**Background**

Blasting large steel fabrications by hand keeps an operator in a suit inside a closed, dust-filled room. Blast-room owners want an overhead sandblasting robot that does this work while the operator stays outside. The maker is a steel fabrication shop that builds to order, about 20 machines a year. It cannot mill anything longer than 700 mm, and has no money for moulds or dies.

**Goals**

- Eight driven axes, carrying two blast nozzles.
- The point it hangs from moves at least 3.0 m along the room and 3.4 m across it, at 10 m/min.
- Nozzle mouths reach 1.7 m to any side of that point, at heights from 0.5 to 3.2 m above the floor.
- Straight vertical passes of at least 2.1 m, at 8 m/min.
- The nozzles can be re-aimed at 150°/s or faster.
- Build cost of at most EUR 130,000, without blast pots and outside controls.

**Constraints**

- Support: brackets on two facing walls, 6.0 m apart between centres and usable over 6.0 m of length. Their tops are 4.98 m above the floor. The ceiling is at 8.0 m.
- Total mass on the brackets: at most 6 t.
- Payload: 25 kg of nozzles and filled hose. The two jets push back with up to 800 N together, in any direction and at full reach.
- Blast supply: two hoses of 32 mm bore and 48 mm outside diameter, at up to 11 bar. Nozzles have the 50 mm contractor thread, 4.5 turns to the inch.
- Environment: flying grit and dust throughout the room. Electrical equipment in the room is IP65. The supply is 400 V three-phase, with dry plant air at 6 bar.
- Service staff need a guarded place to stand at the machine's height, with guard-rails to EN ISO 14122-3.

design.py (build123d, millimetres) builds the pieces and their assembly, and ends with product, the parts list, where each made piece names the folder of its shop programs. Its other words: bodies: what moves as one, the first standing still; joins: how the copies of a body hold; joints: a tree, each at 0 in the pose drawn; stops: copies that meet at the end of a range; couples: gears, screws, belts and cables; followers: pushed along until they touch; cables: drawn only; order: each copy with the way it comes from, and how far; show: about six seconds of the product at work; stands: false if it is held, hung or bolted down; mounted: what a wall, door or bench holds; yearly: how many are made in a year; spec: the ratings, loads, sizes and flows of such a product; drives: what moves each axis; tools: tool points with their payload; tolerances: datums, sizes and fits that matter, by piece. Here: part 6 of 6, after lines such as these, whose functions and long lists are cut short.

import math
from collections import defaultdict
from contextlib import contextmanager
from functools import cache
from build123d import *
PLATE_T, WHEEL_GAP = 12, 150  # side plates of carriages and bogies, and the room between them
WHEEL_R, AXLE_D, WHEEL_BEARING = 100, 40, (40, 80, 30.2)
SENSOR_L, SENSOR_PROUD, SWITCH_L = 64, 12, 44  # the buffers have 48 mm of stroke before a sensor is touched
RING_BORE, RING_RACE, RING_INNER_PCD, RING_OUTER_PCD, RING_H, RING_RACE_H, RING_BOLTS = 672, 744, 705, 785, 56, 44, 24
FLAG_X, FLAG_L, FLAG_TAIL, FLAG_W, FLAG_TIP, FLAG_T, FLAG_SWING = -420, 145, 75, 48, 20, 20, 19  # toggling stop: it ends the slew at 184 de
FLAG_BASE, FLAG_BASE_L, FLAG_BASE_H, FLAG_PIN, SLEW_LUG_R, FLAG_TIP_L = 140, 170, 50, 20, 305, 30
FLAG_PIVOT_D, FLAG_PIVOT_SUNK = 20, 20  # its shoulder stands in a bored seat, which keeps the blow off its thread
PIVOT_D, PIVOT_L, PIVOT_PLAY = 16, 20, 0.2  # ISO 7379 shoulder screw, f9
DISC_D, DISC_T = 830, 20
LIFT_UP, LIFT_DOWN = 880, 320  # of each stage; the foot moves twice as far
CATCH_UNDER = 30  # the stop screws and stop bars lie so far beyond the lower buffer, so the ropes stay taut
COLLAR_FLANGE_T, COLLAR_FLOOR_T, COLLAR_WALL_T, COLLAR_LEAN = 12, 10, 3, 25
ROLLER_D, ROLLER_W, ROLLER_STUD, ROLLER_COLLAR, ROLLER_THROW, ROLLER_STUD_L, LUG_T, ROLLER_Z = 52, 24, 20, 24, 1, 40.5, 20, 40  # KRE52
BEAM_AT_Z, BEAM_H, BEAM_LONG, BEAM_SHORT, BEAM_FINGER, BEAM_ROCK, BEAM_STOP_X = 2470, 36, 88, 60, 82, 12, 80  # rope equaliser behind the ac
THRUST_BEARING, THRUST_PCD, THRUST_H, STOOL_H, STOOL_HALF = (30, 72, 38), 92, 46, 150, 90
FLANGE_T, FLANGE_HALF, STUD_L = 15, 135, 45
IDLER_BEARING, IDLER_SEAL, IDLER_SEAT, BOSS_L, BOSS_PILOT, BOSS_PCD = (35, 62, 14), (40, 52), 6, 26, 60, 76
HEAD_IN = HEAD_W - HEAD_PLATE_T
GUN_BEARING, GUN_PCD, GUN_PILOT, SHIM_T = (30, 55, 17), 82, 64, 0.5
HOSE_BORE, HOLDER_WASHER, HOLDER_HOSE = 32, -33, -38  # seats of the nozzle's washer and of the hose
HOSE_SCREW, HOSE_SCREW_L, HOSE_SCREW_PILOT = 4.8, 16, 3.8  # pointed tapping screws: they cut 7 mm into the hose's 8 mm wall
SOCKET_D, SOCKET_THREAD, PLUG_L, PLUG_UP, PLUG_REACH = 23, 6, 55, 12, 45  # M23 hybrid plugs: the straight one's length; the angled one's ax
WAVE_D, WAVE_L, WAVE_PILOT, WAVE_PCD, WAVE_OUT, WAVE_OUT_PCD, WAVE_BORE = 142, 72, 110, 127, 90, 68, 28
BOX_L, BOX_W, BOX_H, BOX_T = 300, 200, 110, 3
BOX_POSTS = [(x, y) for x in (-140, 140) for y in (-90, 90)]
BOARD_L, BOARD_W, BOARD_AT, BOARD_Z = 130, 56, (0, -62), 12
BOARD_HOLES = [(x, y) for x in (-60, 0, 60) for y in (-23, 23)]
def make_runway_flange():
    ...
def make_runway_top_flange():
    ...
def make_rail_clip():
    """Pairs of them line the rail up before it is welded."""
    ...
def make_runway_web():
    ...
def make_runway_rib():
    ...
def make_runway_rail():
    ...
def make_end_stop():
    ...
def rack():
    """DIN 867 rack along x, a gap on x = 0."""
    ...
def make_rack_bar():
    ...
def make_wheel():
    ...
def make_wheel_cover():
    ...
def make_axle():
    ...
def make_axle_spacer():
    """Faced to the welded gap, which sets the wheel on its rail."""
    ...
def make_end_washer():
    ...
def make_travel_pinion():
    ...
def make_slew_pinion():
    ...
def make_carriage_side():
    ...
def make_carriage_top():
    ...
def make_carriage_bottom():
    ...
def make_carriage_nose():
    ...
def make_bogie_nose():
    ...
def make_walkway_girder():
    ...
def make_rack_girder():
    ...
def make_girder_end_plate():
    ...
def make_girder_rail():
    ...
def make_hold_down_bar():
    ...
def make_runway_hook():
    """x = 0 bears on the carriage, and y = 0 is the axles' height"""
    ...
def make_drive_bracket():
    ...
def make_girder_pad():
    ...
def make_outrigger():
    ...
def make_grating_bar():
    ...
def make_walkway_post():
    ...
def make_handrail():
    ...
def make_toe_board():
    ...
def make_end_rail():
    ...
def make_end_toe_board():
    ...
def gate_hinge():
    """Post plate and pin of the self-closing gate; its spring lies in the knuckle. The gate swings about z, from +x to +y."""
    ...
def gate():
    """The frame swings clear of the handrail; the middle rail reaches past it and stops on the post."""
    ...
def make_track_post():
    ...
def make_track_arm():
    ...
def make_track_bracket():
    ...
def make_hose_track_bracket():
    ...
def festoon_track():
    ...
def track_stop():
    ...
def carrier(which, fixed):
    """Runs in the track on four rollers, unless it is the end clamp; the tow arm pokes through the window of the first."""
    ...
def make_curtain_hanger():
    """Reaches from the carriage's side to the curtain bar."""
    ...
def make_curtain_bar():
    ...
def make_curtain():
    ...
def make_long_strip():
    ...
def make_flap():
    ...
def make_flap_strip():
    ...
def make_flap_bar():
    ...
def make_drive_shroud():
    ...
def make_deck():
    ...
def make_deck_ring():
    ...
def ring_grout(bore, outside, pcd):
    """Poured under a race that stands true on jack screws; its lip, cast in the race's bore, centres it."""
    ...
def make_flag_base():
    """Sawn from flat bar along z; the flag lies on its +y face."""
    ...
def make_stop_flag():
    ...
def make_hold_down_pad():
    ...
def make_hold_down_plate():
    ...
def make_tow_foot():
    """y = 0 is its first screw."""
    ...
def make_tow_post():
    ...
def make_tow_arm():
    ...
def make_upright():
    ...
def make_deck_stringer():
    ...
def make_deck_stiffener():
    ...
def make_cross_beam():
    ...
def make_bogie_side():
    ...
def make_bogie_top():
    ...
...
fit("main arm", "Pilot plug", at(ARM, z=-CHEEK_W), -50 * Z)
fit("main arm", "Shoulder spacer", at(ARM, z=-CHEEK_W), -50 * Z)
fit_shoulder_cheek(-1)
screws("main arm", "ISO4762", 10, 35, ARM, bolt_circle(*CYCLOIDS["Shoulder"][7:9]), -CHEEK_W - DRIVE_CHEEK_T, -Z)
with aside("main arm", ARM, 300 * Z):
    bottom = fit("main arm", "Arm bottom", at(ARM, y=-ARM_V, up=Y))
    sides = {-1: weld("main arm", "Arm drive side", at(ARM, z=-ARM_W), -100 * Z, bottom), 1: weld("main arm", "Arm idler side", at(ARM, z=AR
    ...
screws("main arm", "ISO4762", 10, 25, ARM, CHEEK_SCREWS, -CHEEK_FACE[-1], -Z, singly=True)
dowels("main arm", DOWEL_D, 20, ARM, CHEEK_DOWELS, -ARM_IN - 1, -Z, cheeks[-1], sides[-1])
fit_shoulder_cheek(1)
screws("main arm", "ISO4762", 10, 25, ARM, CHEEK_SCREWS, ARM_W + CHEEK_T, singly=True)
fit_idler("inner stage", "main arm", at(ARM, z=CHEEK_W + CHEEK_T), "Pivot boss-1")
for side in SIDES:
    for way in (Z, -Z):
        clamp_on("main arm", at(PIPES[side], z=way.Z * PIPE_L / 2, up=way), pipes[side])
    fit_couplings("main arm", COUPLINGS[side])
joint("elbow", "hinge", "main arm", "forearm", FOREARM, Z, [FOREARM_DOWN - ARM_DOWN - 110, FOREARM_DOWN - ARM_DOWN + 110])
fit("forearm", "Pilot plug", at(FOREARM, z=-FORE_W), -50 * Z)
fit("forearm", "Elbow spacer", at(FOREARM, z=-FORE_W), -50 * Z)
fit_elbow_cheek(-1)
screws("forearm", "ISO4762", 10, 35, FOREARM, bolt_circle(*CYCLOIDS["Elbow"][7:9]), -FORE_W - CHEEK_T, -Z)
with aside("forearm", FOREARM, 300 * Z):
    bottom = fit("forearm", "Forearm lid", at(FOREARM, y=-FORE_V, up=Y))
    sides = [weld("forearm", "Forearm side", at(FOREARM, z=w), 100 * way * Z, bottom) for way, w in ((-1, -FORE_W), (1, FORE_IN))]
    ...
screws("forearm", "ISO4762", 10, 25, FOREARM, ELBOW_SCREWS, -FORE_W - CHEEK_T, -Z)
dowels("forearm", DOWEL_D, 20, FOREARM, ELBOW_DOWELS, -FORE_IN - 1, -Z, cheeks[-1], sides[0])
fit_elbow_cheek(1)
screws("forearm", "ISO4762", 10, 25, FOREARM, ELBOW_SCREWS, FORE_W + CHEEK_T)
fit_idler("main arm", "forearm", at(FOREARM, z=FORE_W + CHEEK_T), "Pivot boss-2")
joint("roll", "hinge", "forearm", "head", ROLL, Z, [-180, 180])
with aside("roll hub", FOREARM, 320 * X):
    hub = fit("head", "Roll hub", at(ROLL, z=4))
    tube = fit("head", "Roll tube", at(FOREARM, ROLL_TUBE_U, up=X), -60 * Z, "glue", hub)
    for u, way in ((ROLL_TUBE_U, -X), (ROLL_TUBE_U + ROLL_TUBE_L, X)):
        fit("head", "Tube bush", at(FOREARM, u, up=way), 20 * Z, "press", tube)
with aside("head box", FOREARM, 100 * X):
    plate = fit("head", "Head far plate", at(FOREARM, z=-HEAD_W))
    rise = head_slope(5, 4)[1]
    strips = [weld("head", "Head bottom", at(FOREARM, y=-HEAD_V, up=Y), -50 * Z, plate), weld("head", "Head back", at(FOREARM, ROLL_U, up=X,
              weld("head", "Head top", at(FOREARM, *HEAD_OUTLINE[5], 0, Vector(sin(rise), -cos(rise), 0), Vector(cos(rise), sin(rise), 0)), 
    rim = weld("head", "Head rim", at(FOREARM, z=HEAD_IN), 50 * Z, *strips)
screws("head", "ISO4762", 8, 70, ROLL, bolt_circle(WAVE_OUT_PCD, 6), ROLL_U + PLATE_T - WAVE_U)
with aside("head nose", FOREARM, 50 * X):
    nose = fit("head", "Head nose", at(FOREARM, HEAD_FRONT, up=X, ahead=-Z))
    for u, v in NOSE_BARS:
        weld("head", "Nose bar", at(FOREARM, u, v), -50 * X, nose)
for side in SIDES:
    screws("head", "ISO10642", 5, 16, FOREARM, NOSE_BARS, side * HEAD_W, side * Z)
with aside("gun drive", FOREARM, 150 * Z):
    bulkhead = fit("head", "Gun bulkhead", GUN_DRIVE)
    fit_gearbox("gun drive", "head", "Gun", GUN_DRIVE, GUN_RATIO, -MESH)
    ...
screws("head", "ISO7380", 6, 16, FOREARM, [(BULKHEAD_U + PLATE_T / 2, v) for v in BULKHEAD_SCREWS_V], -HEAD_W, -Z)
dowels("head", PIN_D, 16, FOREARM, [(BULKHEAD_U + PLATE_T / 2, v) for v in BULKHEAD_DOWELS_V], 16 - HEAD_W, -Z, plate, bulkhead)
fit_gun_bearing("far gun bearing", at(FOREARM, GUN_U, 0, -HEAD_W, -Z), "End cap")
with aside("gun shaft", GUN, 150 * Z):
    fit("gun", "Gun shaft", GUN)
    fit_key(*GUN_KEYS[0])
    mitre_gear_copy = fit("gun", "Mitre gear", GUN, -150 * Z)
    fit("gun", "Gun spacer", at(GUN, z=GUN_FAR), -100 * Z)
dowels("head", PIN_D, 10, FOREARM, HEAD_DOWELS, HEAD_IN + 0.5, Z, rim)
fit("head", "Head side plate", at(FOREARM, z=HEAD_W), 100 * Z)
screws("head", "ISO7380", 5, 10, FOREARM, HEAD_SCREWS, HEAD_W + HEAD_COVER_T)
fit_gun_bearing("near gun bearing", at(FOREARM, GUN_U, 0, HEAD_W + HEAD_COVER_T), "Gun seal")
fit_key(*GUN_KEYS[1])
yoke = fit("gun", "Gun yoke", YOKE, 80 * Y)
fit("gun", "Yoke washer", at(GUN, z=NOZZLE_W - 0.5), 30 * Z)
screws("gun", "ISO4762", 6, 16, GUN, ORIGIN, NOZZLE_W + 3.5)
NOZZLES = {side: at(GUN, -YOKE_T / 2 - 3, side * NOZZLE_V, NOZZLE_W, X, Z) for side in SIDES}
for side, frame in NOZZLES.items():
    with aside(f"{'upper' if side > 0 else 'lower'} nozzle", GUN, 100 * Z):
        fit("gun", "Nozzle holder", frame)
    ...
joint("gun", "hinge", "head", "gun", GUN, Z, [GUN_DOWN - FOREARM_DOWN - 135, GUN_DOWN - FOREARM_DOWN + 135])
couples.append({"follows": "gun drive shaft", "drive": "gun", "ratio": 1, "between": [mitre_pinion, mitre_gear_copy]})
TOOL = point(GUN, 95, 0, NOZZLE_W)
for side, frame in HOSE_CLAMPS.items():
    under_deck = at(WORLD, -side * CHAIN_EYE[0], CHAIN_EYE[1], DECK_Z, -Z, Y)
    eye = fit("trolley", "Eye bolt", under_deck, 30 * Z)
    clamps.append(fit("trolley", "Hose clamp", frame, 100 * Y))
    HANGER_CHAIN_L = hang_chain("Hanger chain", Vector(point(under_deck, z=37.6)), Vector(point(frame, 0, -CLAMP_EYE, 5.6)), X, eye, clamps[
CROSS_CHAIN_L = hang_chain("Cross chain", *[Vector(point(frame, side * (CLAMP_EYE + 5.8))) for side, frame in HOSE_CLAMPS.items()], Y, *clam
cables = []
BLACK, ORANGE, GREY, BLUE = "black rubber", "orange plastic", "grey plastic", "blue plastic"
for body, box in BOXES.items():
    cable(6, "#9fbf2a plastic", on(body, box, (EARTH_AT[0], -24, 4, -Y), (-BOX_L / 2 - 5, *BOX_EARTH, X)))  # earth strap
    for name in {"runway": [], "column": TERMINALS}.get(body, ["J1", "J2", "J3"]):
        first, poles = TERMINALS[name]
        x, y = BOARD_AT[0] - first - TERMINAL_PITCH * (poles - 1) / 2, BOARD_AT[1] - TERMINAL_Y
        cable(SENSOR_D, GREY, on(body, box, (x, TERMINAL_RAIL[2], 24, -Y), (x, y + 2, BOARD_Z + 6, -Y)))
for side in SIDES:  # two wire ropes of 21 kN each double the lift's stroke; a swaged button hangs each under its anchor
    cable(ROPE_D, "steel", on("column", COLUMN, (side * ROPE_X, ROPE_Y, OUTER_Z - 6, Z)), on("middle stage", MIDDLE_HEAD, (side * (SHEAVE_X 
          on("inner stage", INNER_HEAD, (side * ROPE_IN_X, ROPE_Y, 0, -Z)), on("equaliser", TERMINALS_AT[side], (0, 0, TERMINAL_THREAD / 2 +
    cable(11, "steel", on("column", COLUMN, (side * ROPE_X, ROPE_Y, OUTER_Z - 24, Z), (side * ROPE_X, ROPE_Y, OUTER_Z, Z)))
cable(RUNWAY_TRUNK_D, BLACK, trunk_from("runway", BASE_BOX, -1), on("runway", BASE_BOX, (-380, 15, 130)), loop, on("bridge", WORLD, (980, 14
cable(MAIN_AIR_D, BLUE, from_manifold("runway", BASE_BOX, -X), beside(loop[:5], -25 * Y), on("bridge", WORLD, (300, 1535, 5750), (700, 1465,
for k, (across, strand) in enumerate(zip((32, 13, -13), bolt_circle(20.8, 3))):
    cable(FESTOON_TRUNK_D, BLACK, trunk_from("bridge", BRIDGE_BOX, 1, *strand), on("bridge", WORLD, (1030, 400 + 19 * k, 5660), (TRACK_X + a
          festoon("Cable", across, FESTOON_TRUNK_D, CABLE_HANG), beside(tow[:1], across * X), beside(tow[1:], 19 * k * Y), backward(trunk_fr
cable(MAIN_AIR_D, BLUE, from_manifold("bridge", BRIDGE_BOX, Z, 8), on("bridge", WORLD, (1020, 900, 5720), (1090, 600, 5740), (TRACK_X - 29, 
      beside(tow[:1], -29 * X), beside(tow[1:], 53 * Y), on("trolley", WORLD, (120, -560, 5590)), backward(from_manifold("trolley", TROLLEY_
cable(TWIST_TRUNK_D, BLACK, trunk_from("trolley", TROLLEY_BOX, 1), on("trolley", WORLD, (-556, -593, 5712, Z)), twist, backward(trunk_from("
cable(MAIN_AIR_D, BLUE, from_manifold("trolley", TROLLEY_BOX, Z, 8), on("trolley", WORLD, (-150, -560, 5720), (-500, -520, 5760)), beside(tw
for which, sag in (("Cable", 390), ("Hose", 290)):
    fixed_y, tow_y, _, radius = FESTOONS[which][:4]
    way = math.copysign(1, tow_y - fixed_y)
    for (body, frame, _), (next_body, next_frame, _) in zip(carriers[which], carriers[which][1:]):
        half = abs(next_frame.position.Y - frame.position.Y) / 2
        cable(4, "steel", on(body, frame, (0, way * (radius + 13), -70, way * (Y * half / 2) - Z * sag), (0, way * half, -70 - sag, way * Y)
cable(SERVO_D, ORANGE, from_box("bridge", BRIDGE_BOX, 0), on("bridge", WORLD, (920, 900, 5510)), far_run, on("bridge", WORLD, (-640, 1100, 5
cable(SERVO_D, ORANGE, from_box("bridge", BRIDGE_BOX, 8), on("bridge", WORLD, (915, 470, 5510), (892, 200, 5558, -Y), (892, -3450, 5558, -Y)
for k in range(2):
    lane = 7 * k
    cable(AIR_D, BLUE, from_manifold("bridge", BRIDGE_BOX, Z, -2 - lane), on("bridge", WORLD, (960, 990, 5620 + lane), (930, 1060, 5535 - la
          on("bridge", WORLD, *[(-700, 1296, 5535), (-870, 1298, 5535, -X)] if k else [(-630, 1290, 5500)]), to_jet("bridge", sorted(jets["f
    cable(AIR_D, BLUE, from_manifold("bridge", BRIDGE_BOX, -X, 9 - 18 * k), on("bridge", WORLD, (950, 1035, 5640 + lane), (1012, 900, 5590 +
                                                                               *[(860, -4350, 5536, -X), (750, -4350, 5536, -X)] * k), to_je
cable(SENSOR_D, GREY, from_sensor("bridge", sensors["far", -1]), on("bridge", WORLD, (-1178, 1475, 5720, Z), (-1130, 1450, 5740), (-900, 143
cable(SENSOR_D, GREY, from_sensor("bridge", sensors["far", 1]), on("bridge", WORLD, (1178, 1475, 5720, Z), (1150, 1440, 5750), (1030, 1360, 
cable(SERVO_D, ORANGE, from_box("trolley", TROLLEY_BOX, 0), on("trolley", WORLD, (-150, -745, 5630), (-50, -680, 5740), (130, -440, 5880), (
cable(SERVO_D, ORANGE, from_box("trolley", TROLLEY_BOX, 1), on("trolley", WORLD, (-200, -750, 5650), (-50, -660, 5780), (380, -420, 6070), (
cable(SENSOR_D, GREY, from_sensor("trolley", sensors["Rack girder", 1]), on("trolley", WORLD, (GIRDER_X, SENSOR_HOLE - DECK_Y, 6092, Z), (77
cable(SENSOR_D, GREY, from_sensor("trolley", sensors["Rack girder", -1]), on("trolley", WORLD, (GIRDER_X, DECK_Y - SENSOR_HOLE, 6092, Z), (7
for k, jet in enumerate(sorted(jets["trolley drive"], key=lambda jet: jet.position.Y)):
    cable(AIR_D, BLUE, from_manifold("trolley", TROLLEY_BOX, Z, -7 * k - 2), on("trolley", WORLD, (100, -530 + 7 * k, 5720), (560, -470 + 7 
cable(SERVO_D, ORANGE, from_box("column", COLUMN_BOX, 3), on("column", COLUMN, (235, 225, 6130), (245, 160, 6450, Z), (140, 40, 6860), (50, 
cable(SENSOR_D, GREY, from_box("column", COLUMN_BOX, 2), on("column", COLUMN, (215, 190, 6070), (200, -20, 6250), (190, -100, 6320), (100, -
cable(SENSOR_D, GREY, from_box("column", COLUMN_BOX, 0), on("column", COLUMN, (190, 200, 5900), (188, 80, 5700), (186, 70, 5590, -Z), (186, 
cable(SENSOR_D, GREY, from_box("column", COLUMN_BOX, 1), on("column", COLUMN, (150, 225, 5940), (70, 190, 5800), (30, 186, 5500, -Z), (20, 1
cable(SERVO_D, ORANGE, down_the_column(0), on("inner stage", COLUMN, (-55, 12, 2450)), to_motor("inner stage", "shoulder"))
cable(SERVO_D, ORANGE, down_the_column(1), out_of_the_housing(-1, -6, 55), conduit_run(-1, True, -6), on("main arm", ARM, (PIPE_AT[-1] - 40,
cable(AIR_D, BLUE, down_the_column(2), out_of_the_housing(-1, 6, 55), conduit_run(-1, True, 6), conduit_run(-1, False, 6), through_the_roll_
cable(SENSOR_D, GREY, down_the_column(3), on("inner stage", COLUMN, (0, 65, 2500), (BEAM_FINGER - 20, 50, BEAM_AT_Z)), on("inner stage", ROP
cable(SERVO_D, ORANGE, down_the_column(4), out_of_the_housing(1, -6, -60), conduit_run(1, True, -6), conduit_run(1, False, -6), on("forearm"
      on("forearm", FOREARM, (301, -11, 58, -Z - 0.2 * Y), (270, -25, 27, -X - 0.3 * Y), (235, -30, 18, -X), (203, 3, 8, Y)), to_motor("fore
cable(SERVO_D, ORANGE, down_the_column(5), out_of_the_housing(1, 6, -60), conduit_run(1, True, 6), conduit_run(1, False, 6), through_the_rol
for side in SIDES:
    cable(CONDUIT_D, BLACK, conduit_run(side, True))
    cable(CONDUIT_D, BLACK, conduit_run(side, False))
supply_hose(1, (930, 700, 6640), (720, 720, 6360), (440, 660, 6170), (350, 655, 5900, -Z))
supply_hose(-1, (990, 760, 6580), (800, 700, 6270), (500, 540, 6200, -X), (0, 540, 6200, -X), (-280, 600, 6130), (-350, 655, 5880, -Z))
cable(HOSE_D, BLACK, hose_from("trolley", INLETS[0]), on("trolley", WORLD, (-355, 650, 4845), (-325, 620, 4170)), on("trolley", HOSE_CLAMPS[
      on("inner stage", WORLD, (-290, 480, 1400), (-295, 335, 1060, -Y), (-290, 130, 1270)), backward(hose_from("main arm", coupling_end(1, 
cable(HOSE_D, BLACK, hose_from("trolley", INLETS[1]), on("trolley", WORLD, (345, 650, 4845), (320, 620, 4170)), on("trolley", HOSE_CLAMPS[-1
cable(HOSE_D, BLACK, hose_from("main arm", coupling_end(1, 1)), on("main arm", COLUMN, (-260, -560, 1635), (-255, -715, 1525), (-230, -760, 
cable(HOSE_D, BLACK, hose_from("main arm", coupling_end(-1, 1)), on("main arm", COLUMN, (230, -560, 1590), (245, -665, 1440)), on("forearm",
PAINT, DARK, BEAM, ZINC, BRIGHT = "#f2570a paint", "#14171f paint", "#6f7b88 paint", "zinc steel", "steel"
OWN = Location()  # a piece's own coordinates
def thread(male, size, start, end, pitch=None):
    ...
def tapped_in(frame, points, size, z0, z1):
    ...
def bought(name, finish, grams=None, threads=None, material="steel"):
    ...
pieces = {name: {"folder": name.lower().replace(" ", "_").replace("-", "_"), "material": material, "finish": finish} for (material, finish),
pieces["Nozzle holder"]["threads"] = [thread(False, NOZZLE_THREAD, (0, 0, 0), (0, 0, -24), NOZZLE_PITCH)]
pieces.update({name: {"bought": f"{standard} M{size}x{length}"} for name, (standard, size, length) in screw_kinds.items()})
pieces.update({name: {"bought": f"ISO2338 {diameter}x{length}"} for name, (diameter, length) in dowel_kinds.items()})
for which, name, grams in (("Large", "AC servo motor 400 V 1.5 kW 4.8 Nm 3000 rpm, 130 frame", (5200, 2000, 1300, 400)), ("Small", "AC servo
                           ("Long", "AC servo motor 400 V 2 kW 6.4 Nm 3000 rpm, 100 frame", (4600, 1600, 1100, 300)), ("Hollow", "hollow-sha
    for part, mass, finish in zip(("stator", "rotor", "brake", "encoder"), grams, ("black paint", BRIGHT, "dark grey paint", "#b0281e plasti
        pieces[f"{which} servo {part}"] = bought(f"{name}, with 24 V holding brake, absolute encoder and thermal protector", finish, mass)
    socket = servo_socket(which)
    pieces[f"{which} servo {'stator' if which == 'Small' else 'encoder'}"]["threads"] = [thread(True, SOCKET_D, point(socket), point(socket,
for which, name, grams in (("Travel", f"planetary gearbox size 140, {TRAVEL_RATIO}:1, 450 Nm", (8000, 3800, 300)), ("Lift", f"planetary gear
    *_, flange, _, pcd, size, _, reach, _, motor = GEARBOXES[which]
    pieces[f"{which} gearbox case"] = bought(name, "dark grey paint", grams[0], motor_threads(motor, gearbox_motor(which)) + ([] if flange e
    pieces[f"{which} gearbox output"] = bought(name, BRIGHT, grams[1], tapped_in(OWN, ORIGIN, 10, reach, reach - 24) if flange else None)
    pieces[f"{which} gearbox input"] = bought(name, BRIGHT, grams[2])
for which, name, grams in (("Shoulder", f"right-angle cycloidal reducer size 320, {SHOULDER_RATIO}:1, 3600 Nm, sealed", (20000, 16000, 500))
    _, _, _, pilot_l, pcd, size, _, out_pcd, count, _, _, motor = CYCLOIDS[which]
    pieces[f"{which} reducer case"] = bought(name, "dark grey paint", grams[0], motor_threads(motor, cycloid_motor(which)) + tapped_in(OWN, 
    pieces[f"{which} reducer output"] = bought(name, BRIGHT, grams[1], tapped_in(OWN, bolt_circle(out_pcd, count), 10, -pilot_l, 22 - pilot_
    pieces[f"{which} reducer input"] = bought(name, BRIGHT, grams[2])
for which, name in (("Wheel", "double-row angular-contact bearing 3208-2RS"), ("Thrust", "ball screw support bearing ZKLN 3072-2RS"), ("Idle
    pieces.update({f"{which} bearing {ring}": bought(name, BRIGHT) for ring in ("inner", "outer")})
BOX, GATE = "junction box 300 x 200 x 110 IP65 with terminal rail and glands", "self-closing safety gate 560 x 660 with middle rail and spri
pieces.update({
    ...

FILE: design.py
    "Lift coupling": bought("keyed jaw coupling 65 x 76, bores 22 and 32", "aluminium", 700),
    "Sheave": bought("wire rope sheave 120 for 6 mm rope, with ball bearing", ZINC, 700),
    "Rope terminal": bought("swaged stud terminal M10 x 100 for 6 mm rope", BRIGHT, None, [thread(True, 10, (0, 0, TERMINAL_THREAD / 2), (0, 0, -TERMINAL_THREAD / 2))]),
    "Nut M10": {"bought": "ISO4032 M10"},
    "Stud M10": {"bought": f"ROD M10x{STUD_L}"},
    "Track roller": bought("stud-type track roller KRE52 PP, with eccentric collar", BRIGHT, 480, [thread(True, ROLLER_STUD, (0, 0, -LUG_T), (0, 0, -ROLLER_STUD_L))]),
    "Roller washer": {"bought": "ISO7089 M20"},
    "Roller nut": {"bought": "ISO4035 M20x1.5"},
    "Hose screw": {"bought": f"TAPPING {HOSE_SCREW}x{HOSE_SCREW_L}"},
    "Buffer": bought("rubber buffer 60 x 60 with M12 stud", BLACK, 260, [thread(True, 12, (0, 0, 0), (0, 0, -PLATE_T))], "rubber"),
    "Limit sensor": bought("ultrasonic proximity switch M18, 20 to 150 mm, 24 V 40 mA, IP67", "chrome", 70, [thread(True, 18, (0, 0, 0), (0, 0, -SENSOR_L))]),
    "Limit switch": bought("inductive proximity switch M18, flush, 8 mm, 24 V 15 mA, IP67", "chrome", 50, [thread(True, 18, (0, 0, 0), (0, 0, -SWITCH_L))]),
    "Sensor nut": bought("lock nut M18 x 1", "chrome", None, [thread(False, 18, (0, 0, 0), (0, 0, 4))]),
    "Straight plug": bought("M23 hybrid servo plug, straight, IP67", "chrome", 120, [thread(False, SOCKET_D, (0, 0, -SOCKET_THREAD), (0, 0, 0), 1)]),
    "Angled plug": bought("M23 hybrid servo plug, angled, IP67", "chrome", 140, [thread(False, SOCKET_D, (0, 0, -SOCKET_THREAD), (0, 0, 0), 1)]),
    "Rack jet": bought("air jet 2 mm with M10 stud and 6 mm push-in elbow", "brass", 25, [thread(True, 10, (0, 0, 0), (0, 0, -PLATE_T))], "brass"),
    "Air manifold": bought("push-in air manifold, 10 and 6 mm ports", "aluminium", 90, material="aluminium"),
    "Air regulator": bought("filter-regulator 0.5 to 8 bar on a manifold with 10 mm push-in ports", "aluminium", 400, material="aluminium"),
    "Gate hinge": bought(GATE, PAINT, 2100),
    "Gate": bought(GATE, PAINT, 4600),
    "Signal lamp": bought("LED signal lamp 24 V 1 W, IP65", "#e01020 plastic", 80, [thread(True, 18, (0, 0, 0), (0, 0, -COLLAR_FLANGE_T))], "PC"),
    "Eye bolt": bought("eye bolt DIN 580 M10", ZINC, None, [thread(True, 10, (0, 0, 0), (0, 0, -17))]),
    "Conduit clamp": bought("two-bolt clamp 42, pipe to flexible conduit", ZINC, 140),
    "Hose clamp": bought("hose hanger clamp 48", PAINT, 300),
    "Nozzle washer": bought("stepped nozzle washer 32 x 44 x 18", BLACK, material="rubber NR"),
    "Cable gland": bought("cable gland M16 x 1.5 for 5 to 10 mm, IP68", "grey plastic", 8, [thread(True, 16, (0, 0, 0), (0, 0, -8))], "PA6"),
    "Grommet": bought("push-in cable grommet 14 for 5 mm cable", BLACK, material="rubber EPDM"),
    "Earth lug": bought("crimp cable lug M8 for 10 mm2 earth strap", "copper", material="copper"),
    "Guide sleeve": bought("flanged compression limiter 12 x 9 x 20", ZINC),
    "Hanger chain": bought("chain DIN 5685 C 4 x 32, 1.9 m, with two quick links", ZINC),
    "Cross chain": bought("chain DIN 5685 C 4 x 32, 0.45 m, with two quick links", ZINC),
    "Nozzle": bought("venturi blast nozzle, boron carbide, 13 mm bore, 50 mm contractor thread 4.5 TPI", "#74787f paint", 750, [thread(True, NOZZLE_THREAD, (0, 0, 0), (0, 0, -NOZZLE_THREAD_L), NOZZLE_PITCH)]),
    "Mitre pinion": bought("mitre gear m3.5 z20, hardened, bore 20", BRIGHT, None, [thread(False, 5, (-20, 0, 44), (-10, 0, 44))]),
    "Mitre gear": bought("mitre gear m3.5 z20, hardened, bore 30", BRIGHT),
    "Key 8x7x18": bought("parallel key DIN 6885 A 8x7x18", BRIGHT),
    "Key 8x7x28": bought("parallel key DIN 6885 A 8x7x28", BRIGHT),
    "Roll seal": bought("shaft seal 90x110x7 NBR", BLACK, 40, material="rubber NBR"),
    "Idler seal": bought("double-lip shaft seal 40x52x7 NBR", BLACK, 12, material="rubber NBR"),
    "Pivot cap": bought("pressed steel hub cap 62", PAINT),
    "Tube bush": bought("push-in cable bush for 22 mm bore", "black plastic", material="PA6"),
    "Gun seal": bought("double-lip shaft seal 30x42x7 NBR", BLACK, 10, material="rubber NBR"),
    "End cap": bought("sealing cap 42x7 NBR", BLACK, 12, material="rubber NBR"),
    "Sheave nut": {"bought": "ISO7040 M12"},
    "Festoon track": bought("festoon C-track 40 x 40", ZINC),  # its support clips are welded to the brackets and left out
    "Cable carrier": bought("festoon cable carrier for C-track 40, saddle 104", ZINC, 900),
    "Cable end clamp": bought("festoon end clamp for C-track 40, saddle 104", ZINC, 800),
    "Hose carrier": bought("festoon hose carrier for C-track 40, saddle 320", ZINC, 3000),
    "Hose end clamp": bought("festoon end clamp for C-track 40, saddle 320", ZINC, 2800),
    "Track stop": bought("end stop for C-track 40, with clamp screw", ZINC, 150),
    "Junction box": bought(BOX, "light grey paint", 3500, tapped_in(OWN, BOX_POSTS, 5, BOX_H, BOX_H - 14) + tapped_in(Pos(BOARD_AT), BOARD_HOLES, 3, BOARD_Z, BOARD_Z - 8)),
    "Gland plug": bought("blanking plug 12 for cable gland M20", "black plastic", 2, material="PA6"),
    "Trunk plug": bought("blanking plug 39 for cable gland M50", "black plastic", 12, material="PA6"),
    "Junction box lid": bought("lid for junction box 300 x 200, with gasket", "light grey paint", 900),
})

if __name__ == "__main__":
    def copies(name, shape):
        return [place * shape for place in places[name]]

    assembly = Compound(children=[
        *copies("Runway flange", make_runway_flange()),  # Runway flange
        *copies("Runway web", make_runway_web()),  # Runway web
        *copies("Runway top flange", make_runway_top_flange()),  # Runway top flange
        *copies("Runway rib", make_runway_rib()),  # Runway rib
        *copies("Runway rail", make_runway_rail()),  # Runway rail
        *copies("Rail clip", make_rail_clip()),  # Rail clip
        *copies("Cap screw M12x25", screw("ISO4762", 12, 25)),  # Cap screw M12x25
        *copies("End stop", make_end_stop()),  # End stop
        *copies("Rack bar", make_rack_bar()),  # Rack bar
        *copies("Rack", rack()),  # Rack
        *copies("Cap screw M8x40", screw("ISO4762", 8, 40)),  # Cap screw M8x40
        *copies("Junction box", junction_box()),  # Junction box
        *copies("Gland plug", gland_plug()),  # Gland plug
        *copies("Cap screw M8x12", screw("ISO4762", 8, 12)),  # Cap screw M8x12
        *copies("Earth lug", earth_lug()),  # Earth lug
        *copies("Cap screw M8x10", screw("ISO4762", 8, 10)),  # Cap screw M8x10
        *copies("Air regulator", air_manifold(regulator=True)),  # Air regulator
        *copies("Junction box lid", junction_box_lid()),  # Junction box lid
        *copies("Button screw M5x12", screw("ISO7380", 5, 12)),  # Button screw M5x12
        *copies("Hose bracket", make_hose_bracket()),  # Hose bracket
        *copies("Hose coupling", make_hose_coupling()),  # Hose coupling
        *copies("Coupling gasket", make_coupling_gasket()),  # Coupling gasket
        *copies("Cap screw M8x30", screw("ISO4762", 8, 30)),  # Cap screw M8x30
        *copies("Hose screw", hose_screw()),  # Hose screw
        *copies("Walkway girder", make_walkway_girder()),  # Walkway girder
        *copies("Girder rail", make_girder_rail()),  # Girder rail
        *copies("Hold-down bar", make_hold_down_bar()),  # Hold-down bar
        *copies("Girder end plate", make_girder_end_plate()),  # Girder end plate
        *copies("Drive bracket", make_drive_bracket()),  # Drive bracket
        *copies("Flap bar", make_flap_bar()),  # Flap bar
        *copies("Travel gearbox case", gearbox_case("Travel")),  # Travel gearbox case
        *copies("Travel gearbox output", gearbox_output("Travel")),  # Travel gearbox output
        *copies("Travel gearbox input", gearbox_input("Travel")),  # Travel gearbox input
        *copies("Cap screw M10x25", screw("ISO4762", 10, 25)),  # Cap screw M10x25
        *copies("Large servo stator", servo_stator("Large")),  # Large servo stator
        *copies("Large servo rotor", servo_rotor("Large")),  # Large servo rotor
        *copies("Large servo brake", servo_brake("Large")),  # Large servo brake
        *copies("Large servo encoder", servo_encoder("Large")),  # Large servo encoder
        *copies("Cap screw M8x20", screw("ISO4762", 8, 20)),  # Cap screw M8x20
        *copies("Straight plug", servo_plug(angled=False)),  # Straight plug
        *copies("Travel pinion", make_travel_pinion()),  # Travel pinion
        *copies("End washer", make_end_washer()),  # End washer
        *copies("Rack jet", rack_jet()),  # Rack jet
        *copies("Girder pad", make_girder_pad()),  # Girder pad
        *copies("Outrigger", make_outrigger()),  # Outrigger
        *copies("Grating bar", make_grating_bar()),  # Grating bar
        *copies("Walkway post", make_walkway_post()),  # Walkway post
        *copies("Handrail", make_handrail()),  # Handrail
        *copies("Toe board", make_toe_board()),  # Toe board
        *copies("End toe board", make_end_toe_board()),  # End toe board
        *copies("End rail", make_end_rail()),  # End rail
        *copies("Gate hinge", gate_hinge()),  # Gate hinge
        *copies("Gate", gate()),  # Gate
        *copies("Carriage top", make_carriage_top()),  # Carriage top
        *copies("Carriage side", make_carriage_side()),  # Carriage side
        *copies("Carriage nose", make_carriage_nose()),  # Carriage nose
        *copies("Carriage bottom", make_carriage_bottom()),  # Carriage bottom
        *copies("Wheel", make_wheel()),  # Wheel
        *copies("Wheel bearing inner", bearing_ring(WHEEL_BEARING, inner=True)),  # Wheel bearing inner
        *copies("Wheel bearing outer", bearing_ring(WHEEL_BEARING, inner=False)),  # Wheel bearing outer
        *copies("Wheel cover", make_wheel_cover()),  # Wheel cover
        *copies("Cap screw M6x16", screw("ISO4762", 6, 16)),  # Cap screw M6x16
        *copies("Axle spacer", make_axle_spacer()),  # Axle spacer
        *copies("Axle", make_axle()),  # Axle
        *copies("Buffer", buffer()),  # Buffer
        *copies("Limit sensor", barrel_sensor(SENSOR_L)),  # Limit sensor
        *copies("Sensor nut", nut(18, 24, 4)),  # Sensor nut
        *copies("Grommet", grommet()),  # Grommet
        *copies("Rack girder", make_rack_girder()),  # Rack girder
        *copies("Track arm", make_track_arm()),  # Track arm
        *copies("Track post", make_track_post()),  # Track post
        *copies("Track bracket", make_track_bracket()),  # Track bracket
        *copies("Hose track bracket", make_hose_track_bracket()),  # Hose track bracket
        *copies("Festoon track", festoon_track()),  # Festoon track
        *copies("Cable end clamp", carrier("Cable", fixed=True)),  # Cable end clamp
        *copies("Cable carrier", carrier("Cable", fixed=False)),  # Cable carrier
        *copies("Track stop", track_stop()),  # Track stop
        *copies("Hose end clamp", carrier("Hose", fixed=True)),  # Hose end clamp
        *copies("Hose carrier", carrier("Hose", fixed=False)),  # Hose carrier
        *copies("Curtain hanger", make_curtain_hanger()),  # Curtain hanger
        *copies("Curtain bar", make_curtain_bar()),  # Curtain bar
        *copies("Air manifold", air_manifold(regulator=False)),  # Air manifold
        *copies("Sensor board", make_sensor_board()),  # Sensor board
        *copies("Cap screw M3x8", screw("ISO4762", 3, 8)),  # Cap screw M3x8
        *copies("Runway hook", make_runway_hook()),  # Runway hook

        *copies("Cap screw M12x60", screw("ISO4762", 12, 60)),  # Cap screw M12x60
        *copies("Curtain", make_curtain()),  # Curtain
        *copies("Long strip", make_long_strip()),  # Long strip
        *copies("Button screw M6x16", screw("ISO7380", 6, 16)),  # Button screw M6x16
        *copies("Drive shroud", make_drive_shroud()),  # Drive shroud
        *copies("Button screw M6x12", screw("ISO7380", 6, 12)),  # Button screw M6x12
        *copies("Flap", make_flap()),  # Flap
        *copies("Flap strip", make_flap_strip()),  # Flap strip
        *copies("Deck", make_deck()),  # Deck
        *copies("Deck ring", make_deck_ring()),  # Deck ring
        *copies("Flag base", make_flag_base()),  # Flag base
        *copies("Deck stringer", make_deck_stringer()),  # Deck stringer
        *copies("Deck stiffener", make_deck_stiffener()),  # Deck stiffener
        *copies("Upright", make_upright()),  # Upright
        *copies("Cross beam", make_cross_beam()),  # Cross beam
        *copies("Bogie top", make_bogie_top()),  # Bogie top
        *copies("Bogie side", make_bogie_side()),  # Bogie side
        *copies("Bogie nose", make_bogie_nose()),  # Bogie nose
        *copies("Hold-down pad", make_hold_down_pad()),  # Hold-down pad
        *copies("Cable mast", make_cable_mast()),  # Cable mast
        *copies("Mast arm", make_mast_arm()),  # Mast arm
        *copies("Front skirt", make_front_skirt()),  # Front skirt
        *copies("Side skirt", make_side_skirt()),  # Side skirt
        *copies("Belly ledge", make_belly_ledge()),  # Belly ledge
        *copies("Slewing ring inner", slewing_ring_inner()),  # Slewing ring inner
        *copies("Slewing ring gear", slewing_ring_gear()),  # Slewing ring gear
        *copies("Deck grout", ring_grout(RING_BORE, RING_RACE - 4, RING_INNER_PCD)),  # Deck grout
        *copies("Dowel 20x70", dowel(20, 70)),  # Dowel 20x70
        *copies("Stop flag", make_stop_flag()),  # Stop flag
        *copies("Flag pivot", shoulder_screw(FLAG_PIVOT_D, FLAG_PIVOT_SUNK + FLAG_T)),  # Flag pivot
        *copies("Slew pinion", make_slew_pinion()),  # Slew pinion
        *copies("Cap screw M8x16", screw("ISO4762", 8, 16)),  # Cap screw M8x16
        *copies("Apron", make_apron()),  # Apron
        *copies("Hold-down plate", make_hold_down_plate()),  # Hold-down plate
        *copies("Track roller", track_roller()),  # Track roller
        *copies("Roller washer", roller_washer()),  # Roller washer
        *copies("Roller nut", nut(ROLLER_STUD, 30, 10)),  # Roller nut
        *copies("Cap screw M12x35", screw("ISO4762", 12, 35)),  # Cap screw M12x35
        *copies("Tow foot", make_tow_foot()),  # Tow foot
        *copies("Tow arm", make_tow_arm()),  # Tow arm
        *copies("Tow post", make_tow_post()),  # Tow post
        *copies("Upper collar flange", make_upper_collar_flange()),  # Upper collar flange
        *copies("Column front plate", make_column_front_plate()),  # Column front plate
        *copies("Column plate", make_column_plate()),  # Column plate
        *copies("Column back plate", make_column_back_plate()),  # Column back plate
        *copies("Column disc", make_column_disc()),  # Column disc
        *copies("Disc ring", make_disc_ring()),  # Disc ring
        *copies("Slew lug", make_slew_lug()),  # Slew lug
        *copies("Gusset", make_gusset()),  # Gusset
        *copies("Stop pad", make_stop_pad()),  # Stop pad
        *copies("Column cap", make_column_cap()),  # Column cap
        *copies("Stool leg", make_stool_leg()),  # Stool leg
        *copies("Stool top", make_stool_top()),  # Stool top
        *copies("Limit switch", barrel_sensor(SWITCH_L)),  # Limit switch
        *copies("Breather", breather()),  # Breather
        *copies("Cable gland", cable_gland()),  # Cable gland
        *copies("Thrust housing", make_thrust_housing()),  # Thrust housing
        *copies("Lower collar flange", make_lower_collar_flange()),  # Lower collar flange
        *copies("Middle stage", make_middle_stage()),  # Middle stage
        *copies("Middle head", make_middle_head()),  # Middle head
        *copies("Sheave lug", make_sheave_lug()),  # Sheave lug
        *copies("Buffer post", make_buffer_post()),  # Buffer post
        *copies("Upper collar floor", make_upper_collar_floor()),  # Upper collar floor
        *copies("Upper roller lug", make_upper_roller_lug()),  # Upper roller lug
        *copies("Upper collar wall", make_upper_collar_wall()),  # Upper collar wall
        *copies("Upper collar corner", make_upper_collar_corner()),  # Upper collar corner
        *copies("Upper wiper", make_upper_wiper()),  # Upper wiper
        *copies("Upper wiper frame", make_upper_wiper_frame()),  # Upper wiper frame
        *copies("Button screw M6x20", screw("ISO7380", 6, 20)),  # Button screw M6x20
        *copies("Stop ring", make_stop_ring()),  # Stop ring
        *copies("Middle guide", make_middle_guide()),  # Middle guide
        *copies("Guide sleeve", guide_sleeve()),  # Guide sleeve
        *copies("Cap screw M8x45", screw("ISO4762", 8, 45)),  # Cap screw M8x45
        *copies("Sheave", sheave()),  # Sheave
        *copies("Cap screw M12x65", screw("ISO4762", 12, 65)),  # Cap screw M12x65
        *copies("Sheave nut", nut(12, 18, 10.8, 3.6)),  # Sheave nut
        *copies("Dowel 6x45", dowel(6, 45)),  # Dowel 6x45
        *copies("Ball nut", ball_nut()),  # Ball nut
        *copies("Ball screw", ball_screw()),  # Ball screw
        *copies("Screw cushion", screw_cushion()),  # Screw cushion
        *copies("Screw collar", make_screw_collar()),  # Screw collar
        *copies("Cap screw M16x45", screw("ISO4762", 16, 45)),  # Cap screw M16x45
        *copies("Inner stage foot", make_inner_stage_foot()),  # Inner stage foot
        *copies("Access frame", make_access_frame()),  # Access frame
        *copies("Equaliser bracket", make_equaliser_bracket()),  # Equaliser bracket
        *copies("Cap screw M10x12", screw("ISO4762", 10, 12)),  # Cap screw M10x12
        *copies("Foot flange", make_foot_flange()),  # Foot flange
        *copies("Inner stage", make_inner_stage()),  # Inner stage
        *copies("Inner cap", make_inner_cap()),  # Inner cap
        *copies("Screw guard", make_screw_guard()),  # Screw guard
        *copies("Lower collar floor", make_lower_collar_floor()),  # Lower collar floor
        *copies("Lower roller lug", make_lower_roller_lug()),  # Lower roller lug
        *copies("Lower collar wall", make_lower_collar_wall()),  # Lower collar wall
        *copies("Lower collar corner", make_lower_collar_corner()),  # Lower collar corner
        *copies("Stop bar", make_stop_bar()),  # Stop bar
        *copies("Lower wiper", make_lower_wiper()),  # Lower wiper
        *copies("Lower wiper frame", make_lower_wiper_frame()),  # Lower wiper frame
        *copies("Inner head", make_inner_head()),  # Inner head
        *copies("Cable saddle", make_cable_saddle()),  # Cable saddle
        *copies("Cap screw M10x35", screw("ISO4762", 10, 35)),  # Cap screw M10x35
        *copies("Inner guide", make_inner_guide()),  # Inner guide
        *copies("Cap screw M8x35", screw("ISO4762", 8, 35)),  # Cap screw M8x35
        *copies("Equaliser", make_equaliser()),  # Equaliser
        *copies("Shoulder screw", shoulder_screw(PIVOT_D, PIVOT_L)),  # Shoulder screw
        *copies("Rope terminal", rope_terminal()),  # Rope terminal
        *copies("Nut M10", nut(10, 16, 8.4)),  # Nut M10
        *copies("Cap screw M8x25", screw("ISO4762", 8, 25)),  # Cap screw M8x25
        *copies("Cap screw M12x30", screw("ISO4762", 12, 30)),  # Cap screw M12x30
        *copies("Rope anchor", make_rope_anchor()),  # Rope anchor
        *copies("Column hatch", make_column_hatch()),  # Column hatch
        *copies("Button screw M6x10", screw("ISO7380", 6, 10)),  # Button screw M6x10
        *copies("V-ring", v_ring()),  # V-ring
        *copies("Signal lamp", signal_lamp()),  # Signal lamp
        *copies("Thrust bearing inner", bearing_ring(THRUST_BEARING, inner=True)),  # Thrust bearing inner
        *copies("Thrust bearing outer", bearing_ring(THRUST_BEARING, inner=False)),  # Thrust bearing outer
        *copies("Lock nut", lock_nut()),  # Lock nut
        *copies("Thrust cover", make_thrust_cover()),  # Thrust cover
        *copies("Cap screw M8x65", screw("ISO4762", 8, 65)),  # Cap screw M8x65
        *copies("Lift coupling", lift_coupling()),  # Lift coupling
        *copies("Lift gearbox case", gearbox_case("Lift")),  # Lift gearbox case
        *copies("Lift gearbox output", gearbox_output("Lift")),  # Lift gearbox output
        *copies("Lift gearbox input", gearbox_input("Lift")),  # Lift gearbox input
        *copies("Trunk plug", trunk_plug()),  # Trunk plug
        *copies("Disc grout", ring_grout(RING_RACE, DISC_D - 10, RING_OUTER_PCD)),  # Disc grout
        *copies("Belly plate", make_belly_plate()),  # Belly plate
        *copies("Belly lug", make_belly_lug()),  # Belly lug
        *copies("Belly left quarter", make_belly_left_quarter()),  # Belly left quarter
        *copies("Belly right quarter", make_belly_right_quarter()),  # Belly right quarter
        *copies("Cap screw M6x12", screw("ISO4762", 6, 12)),  # Cap screw M6x12
        *copies("Housing bottom", make_housing_bottom()),  # Housing bottom
        *copies("Housing drive side", make_housing_drive_side()),  # Housing drive side
        *copies("Housing idler side", make_housing_idler_side()),  # Housing idler side
        *copies("Housing back", make_housing_back()),  # Housing back
        *copies("Housing flange", make_housing_flange()),  # Housing flange
        *copies("Neck rib", make_neck_rib()),  # Neck rib
        *copies("Shoulder stub", make_shoulder_stub()),  # Shoulder stub
        *copies("Conduit stub", make_conduit_stub()),  # Conduit stub
        *copies("Shoulder reducer case", cycloid_case("Shoulder")),  # Shoulder reducer case
        *copies("Shoulder reducer output", cycloid_output("Shoulder")),  # Shoulder reducer output
        *copies("Shoulder reducer input", cycloid_input("Shoulder")),  # Shoulder reducer input
        *copies("Sunk screw M10x25", screw("ISO10642", 10, 25)),  # Sunk screw M10x25
        *copies("Long servo stator", servo_stator("Long")),  # Long servo stator
        *copies("Long servo rotor", servo_rotor("Long")),  # Long servo rotor
        *copies("Long servo brake", servo_brake("Long")),  # Long servo brake
        *copies("Long servo encoder", servo_encoder("Long")),  # Long servo encoder
        *copies("Cap screw M6x20", screw("ISO4762", 6, 20)),  # Cap screw M6x20
        *copies("Hood frame", make_hood_frame()),  # Hood frame
        *copies("Hood", make_hood()),  # Hood
        *copies("Hood top", make_hood_top()),  # Hood top
        *copies("Hood bottom", make_hood_bottom()),  # Hood bottom
        *copies("Neck cover", make_neck_cover()),  # Neck cover
        *copies("Neck strip", make_neck_strip()),  # Neck strip
        *copies("Service cover", make_service_cover()),  # Service cover
        *copies("Button screw M4x10", screw("ISO7380", 4, 10)),  # Button screw M4x10
        *copies("Conduit clamp", conduit_clamp()),  # Conduit clamp
        *copies("Eye bolt", eye_bolt()),  # Eye bolt
        *copies("Stud M10", stud()),  # Stud M10
        *copies("Access plate", make_access_plate()),  # Access plate
        *copies("Sunk screw M5x12", screw("ISO10642", 5, 12)),  # Sunk screw M5x12
        *copies("Pilot plug", make_pilot_plug()),  # Pilot plug
        *copies("Shoulder spacer", make_shoulder_spacer()),  # Shoulder spacer
        *copies("Shoulder drive cheek", make_shoulder_drive_cheek()),  # Shoulder drive cheek
        *copies("Pipe saddle", make_pipe_saddle()),  # Pipe saddle
        *copies("Conduit pipe", make_conduit_pipe()),  # Conduit pipe
        *copies("Arm bottom", make_arm_bottom()),  # Arm bottom
        *copies("Arm drive side", make_arm_drive_side()),  # Arm drive side
        *copies("Arm idler side", make_arm_idler_side()),  # Arm idler side
        *copies("Arm top", make_arm_top()),  # Arm top
        *copies("Arm root plate", make_arm_root_plate()),  # Arm root plate
        *copies("Elbow stub", make_elbow_stub()),  # Elbow stub
        *copies("Elbow reducer case", cycloid_case("Elbow")),  # Elbow reducer case
        *copies("Elbow reducer output", cycloid_output("Elbow")),  # Elbow reducer output
        *copies("Elbow reducer input", cycloid_input("Elbow")),  # Elbow reducer input
        *copies("Small servo stator", servo_stator("Small")),  # Small servo stator
        *copies("Small servo rotor", servo_rotor("Small")),  # Small servo rotor
        *copies("Small servo brake", servo_brake("Small")),  # Small servo brake
        *copies("Small servo encoder", servo_encoder("Small")),  # Small servo encoder
        *copies("Cap screw M5x20", screw("ISO4762", 5, 20)),  # Cap screw M5x20
        *copies("Angled plug", servo_plug(angled=True)),  # Angled plug
        *copies("Sunk screw M8x25", screw("ISO10642", 8, 25)),  # Sunk screw M8x25
        *copies("Arm hatch", make_arm_hatch()),  # Arm hatch
        *copies("Button screw M5x8", screw("ISO7380", 5, 8)),  # Button screw M5x8
        *copies("Arm end cover", make_arm_end_cover()),  # Arm end cover
        *copies("Cover bar", make_cover_bar()),  # Cover bar
        *copies("Sunk screw M5x20", screw("ISO10642", 5, 20)),  # Sunk screw M5x20
        *copies("Dowel 12x20", dowel(12, 20)),  # Dowel 12x20
        *copies("Shoulder idler cheek", make_shoulder_idler_cheek()),  # Shoulder idler cheek
        *copies("Pivot boss", make_pivot_boss()),  # Pivot boss
        *copies("Idler seal", shaft_seal(*IDLER_SEAL)),  # Idler seal
        *copies("Idler bearing inner", bearing_ring(IDLER_BEARING, inner=True)),  # Idler bearing inner
        *copies("Idler bearing outer", bearing_ring(IDLER_BEARING, inner=False)),  # Idler bearing outer
        *copies("Stub washer", make_stub_washer()),  # Stub washer
        *copies("Pivot cap", pivot_cap()),  # Pivot cap
        *copies("Elbow spacer", make_elbow_spacer()),  # Elbow spacer
        *copies("Elbow drive cheek", make_elbow_drive_cheek()),  # Elbow drive cheek
        *copies("Forearm lid", make_forearm_lid()),  # Forearm lid
        *copies("Forearm side", make_forearm_side()),  # Forearm side
        *copies("Forearm front", make_forearm_front()),  # Forearm front
        *copies("Roll reducer case", wave_case()),  # Roll reducer case
        *copies("Roll reducer output", wave_output()),  # Roll reducer output
        *copies("Roll reducer input", input_coupling("Hollow")),  # Roll reducer input
        *copies("Hollow servo stator", servo_stator("Hollow")),  # Hollow servo stator
        *copies("Hollow servo rotor", servo_rotor("Hollow")),  # Hollow servo rotor
        *copies("Hollow servo brake", servo_brake("Hollow")),  # Hollow servo brake
        *copies("Hollow servo encoder", servo_encoder("Hollow")),  # Hollow servo encoder
        *copies("Seal ring", make_seal_ring()),  # Seal ring
        *copies("Roll seal", shaft_seal(WAVE_OUT, WAVE_PILOT)),  # Roll seal
        *copies("Cap screw M6x40", screw("ISO4762", 6, 40)),  # Cap screw M6x40
        *copies("Forearm cover", make_forearm_cover()),  # Forearm cover
        *copies("Elbow idler cheek", make_elbow_idler_cheek()),  # Elbow idler cheek
        *copies("Roll hub", make_roll_hub()),  # Roll hub
        *copies("Roll tube", make_roll_tube()),  # Roll tube
        *copies("Tube bush", tube_bush()),  # Tube bush
        *copies("Head far plate", make_head_far_plate()),  # Head far plate
        *copies("Head bottom", make_head_bottom()),  # Head bottom
        *copies("Head back", make_head_back()),  # Head back
        *copies("Head top", make_head_top()),  # Head top
        *copies("Head rim", make_head_rim()),  # Head rim
        *copies("Cap screw M8x70", screw("ISO4762", 8, 70)),  # Cap screw M8x70
        *copies("Head nose", make_head_nose()),  # Head nose
        *copies("Nose bar", make_nose_bar()),  # Nose bar
        *copies("Sunk screw M5x16", screw("ISO10642", 5, 16)),  # Sunk screw M5x16
        *copies("Gun bulkhead", make_gun_bulkhead()),  # Gun bulkhead
        *copies("Gun gearbox case", gearbox_case("Gun")),  # Gun gearbox case
        *copies("Gun gearbox output", gearbox_output("Gun")),  # Gun gearbox output
        *copies("Gun gearbox input", gearbox_input("Gun")),  # Gun gearbox input
        *copies("Sunk screw M6x20", screw("ISO10642", 6, 20)),  # Sunk screw M6x20
        *copies("Mitre pinion", mitre_gear(20, 6, 50, True)),  # Mitre pinion
        *copies("Set screw M5x10", screw("ISO4026", 5, 10)),  # Set screw M5x10
        *copies("Dowel 6x16", dowel(6, 16)),  # Dowel 6x16
        *copies("Gun bearing housing", make_gun_bearing_housing()),  # Gun bearing housing
        *copies("End cap", shaft_seal(0, 42)),  # End cap
        *copies("Gun bearing inner", bearing_ring(GUN_BEARING, inner=True)),  # Gun bearing inner
        *copies("Gun bearing outer", bearing_ring(GUN_BEARING, inner=False)),  # Gun bearing outer
        *copies("Gun shim", make_gun_shim()),  # Gun shim
        *copies("Cap screw M5x16", screw("ISO4762", 5, 16)),  # Cap screw M5x16
        *copies("Gun shaft", make_gun_shaft()),  # Gun shaft
        *copies("Key 8x7x18", parallel_key(18)),  # Key 8x7x18
        *copies("Mitre gear", mitre_gear(30, 8, HEAD_IN, False)),  # Mitre gear
        *copies("Gun spacer", make_gun_spacer()),  # Gun spacer
        *copies("Dowel 6x10", dowel(6, 10)),  # Dowel 6x10
        *copies("Head side plate", make_head_side_plate()),  # Head side plate
        *copies("Button screw M5x10", screw("ISO7380", 5, 10)),  # Button screw M5x10
        *copies("Gun seal", shaft_seal(GUN_BEARING[0], 42)),  # Gun seal
        *copies("Key 8x7x28", parallel_key(28)),  # Key 8x7x28
        *copies("Gun yoke", make_gun_yoke()),  # Gun yoke
        *copies("Yoke washer", make_yoke_washer()),  # Yoke washer
        *copies("Nozzle holder", make_nozzle_holder()),  # Nozzle holder
        *copies("Nozzle washer", nozzle_washer()),  # Nozzle washer
        *copies("Nozzle", nozzle()),  # Nozzle
        *copies("Nozzle clamp", make_nozzle_clamp()),  # Nozzle clamp
        *copies("Cap screw M6x30", screw("ISO4762", 6, 30)),  # Cap screw M6x30
        *copies("Hose clamp", hose_clamp()),  # Hose clamp
        *copies("Hanger chain", chain(HANGER_CHAIN_L)),  # Hanger chain
        *copies("Cross chain", chain(CROSS_CHAIN_L)),  # Cross chain
    ])

DOWN, UP = -LIFT_DOWN, LIFT_UP
product = {
    "name": "Eight-axis overhead sandblasting robot",
    "yearly": 20,
    "pieces": pieces,
    "bodies": dict(bodies),
    "joins": joins,
    "joints": sorted(joints, key=lambda j: "range" not in j),
    "couples": couples,
    "stops": [{"joint": "bridge", "at": end, "between": [buffers["far", way], stops["far", way]]} for way, end in zip((-1, 1), BRIDGE_TRAVEL)]
    + [{"joint": "trolley", "at": end, "between": [buffers["Walkway girder", way], stops["Walkway girder", way]]} for way, end in zip((-1, 1), TROLLEY_TRAVEL)]
    + [{"joint": "lift", "at": DOWN, "between": [ball_nut_copy, cushion]}, {"joint": "lift", "at": UP, "between": [buffers["lift"], "Column cap-1"]},
       {"joint": "telescope", "at": DOWN - CATCH_UNDER, "between": [inner_head, stops["bar", 1]]}, {"joint": "telescope", "at": UP, "between": [buffers["telescope"], "Middle head-1"]}]
    + [{"joint": "equaliser", "at": way * BEAM_ROCK, "between": [equaliser, head]} for way, head in zip((-1, 1), beam_stops)]
    + [{"joint": "stop flag", "at": way * FLAG_SWING, "between": [flag, f"Dowel {FLAG_PIN}x{FLAG_BASE_H + FLAG_T}-{k}"]} for way, k in ((1, 1), (-1, 2))] + gate_stops,
    "followers": followers,

    # Ratings are at most the motor's torque times ratio and efficiency, and at most the reducer's own. Each stage lifts at 4 m/min, so the foot at 8.
    # The payload and 800 N of jets, aimed straight up at full reach, ask 3,300 N m of the shoulder and 1,450 of the elbow: both under rated.
    "drives": [
        {"joint": "bridge", "by": motors["far drive"], "rated": 5500, "peak": 10000, "speed": 167, "brake": True},  # the near end has its twin, geared to it by the controller
        {"joint": "trolley", "by": motors["trolley drive"], "rated": 5500, "peak": 10000, "speed": 167, "brake": True},
        {"joint": "slew", "by": motors["slew drive"], "rated": 2250, "peak": 4500, "speed": 30, "brake": True},
        {"joint": "lift", "by": motors["lift"], "rated": 17000, "peak": 34000, "speed": 67, "brake": True},
        {"joint": "shoulder", "by": motors["shoulder"], "rated": 3600, "peak": 5900, "speed": 21.5, "brake": True},
        {"joint": "elbow", "by": motors["elbow"], "rated": 1570, "peak": 2500, "speed": 20, "brake": True},
        {"joint": "roll", "by": motors["roll"], "rated": 178, "peak": 430, "speed": 180, "brake": True},
        {"joint": "gun", "by": motors["gun drive"], "rated": 90, "peak": 170, "speed": 215, "brake": True}],
    "tools": [{"on": yoke, "at": TOOL, "payload_kg": 25}],
    "cables": cables,
    "order": order,
    # Dowel holes are reamed through both pieces, once these are aligned and screwed tight.
    "tolerances": {"together": [["Shoulder drive cheek", "Arm drive side"], ["Elbow drive cheek", "Forearm side"], ["Head far plate", "Gun bulkhead"], ["Head rim", "Head side plate"]]},
    "stands": False,
    "mounted": mounted,
    "show": [{"move": {"slew": 60, "bridge": -100, "trolley": 300, "lift": 160, "gun": -40}, "seconds": 1.3},
             {"move": {"bridge": 200, "trolley": -50, "gun": -75, "roll": 20, "elbow": 8}, "seconds": 0.8},
             {"move": {"bridge": 550, "trolley": -450, "gun": -10, "roll": -20, "elbow": 0}, "seconds": 0.8},
             {"move": {"bridge": 1300, "trolley": -1300, "lift": 700, "shoulder": 50, "elbow": -35, "slew": 20, "gun": 70, "roll": 90}, "seconds": 1.6},
             {"move": {"bridge": 0, "trolley": 0, "slew": 0, "lift": 0, "shoulder": 0, "elbow": 0, "roll": 0, "gun": 0}, "seconds": 1.5}],
    # IP65 is the rating of the motors, sensors and boxes; the links are gasketed and purged, but not rated
    "spec": {"grams": 5050000, "volts": 400, "ip": 65, "loads": [{"on": yoke, "newtons": 800, "way": toward(GUN, -X), "at": TOOL}, {"in": "Nozzle holder-1", "bar": 11}],
             "flows": [{"of": "air", "bar": 11, "in": point(NOZZLES[1], z=HOLDER_HOSE + 2), "out": point(NOZZLES[1], z=100), "bore": 13},
                       {"of": "air", "bar": 11, "in": point(COUPLINGS[1], z=-3), "out": point(COUPLINGS[1], z=3), "bore": 32}]},
}
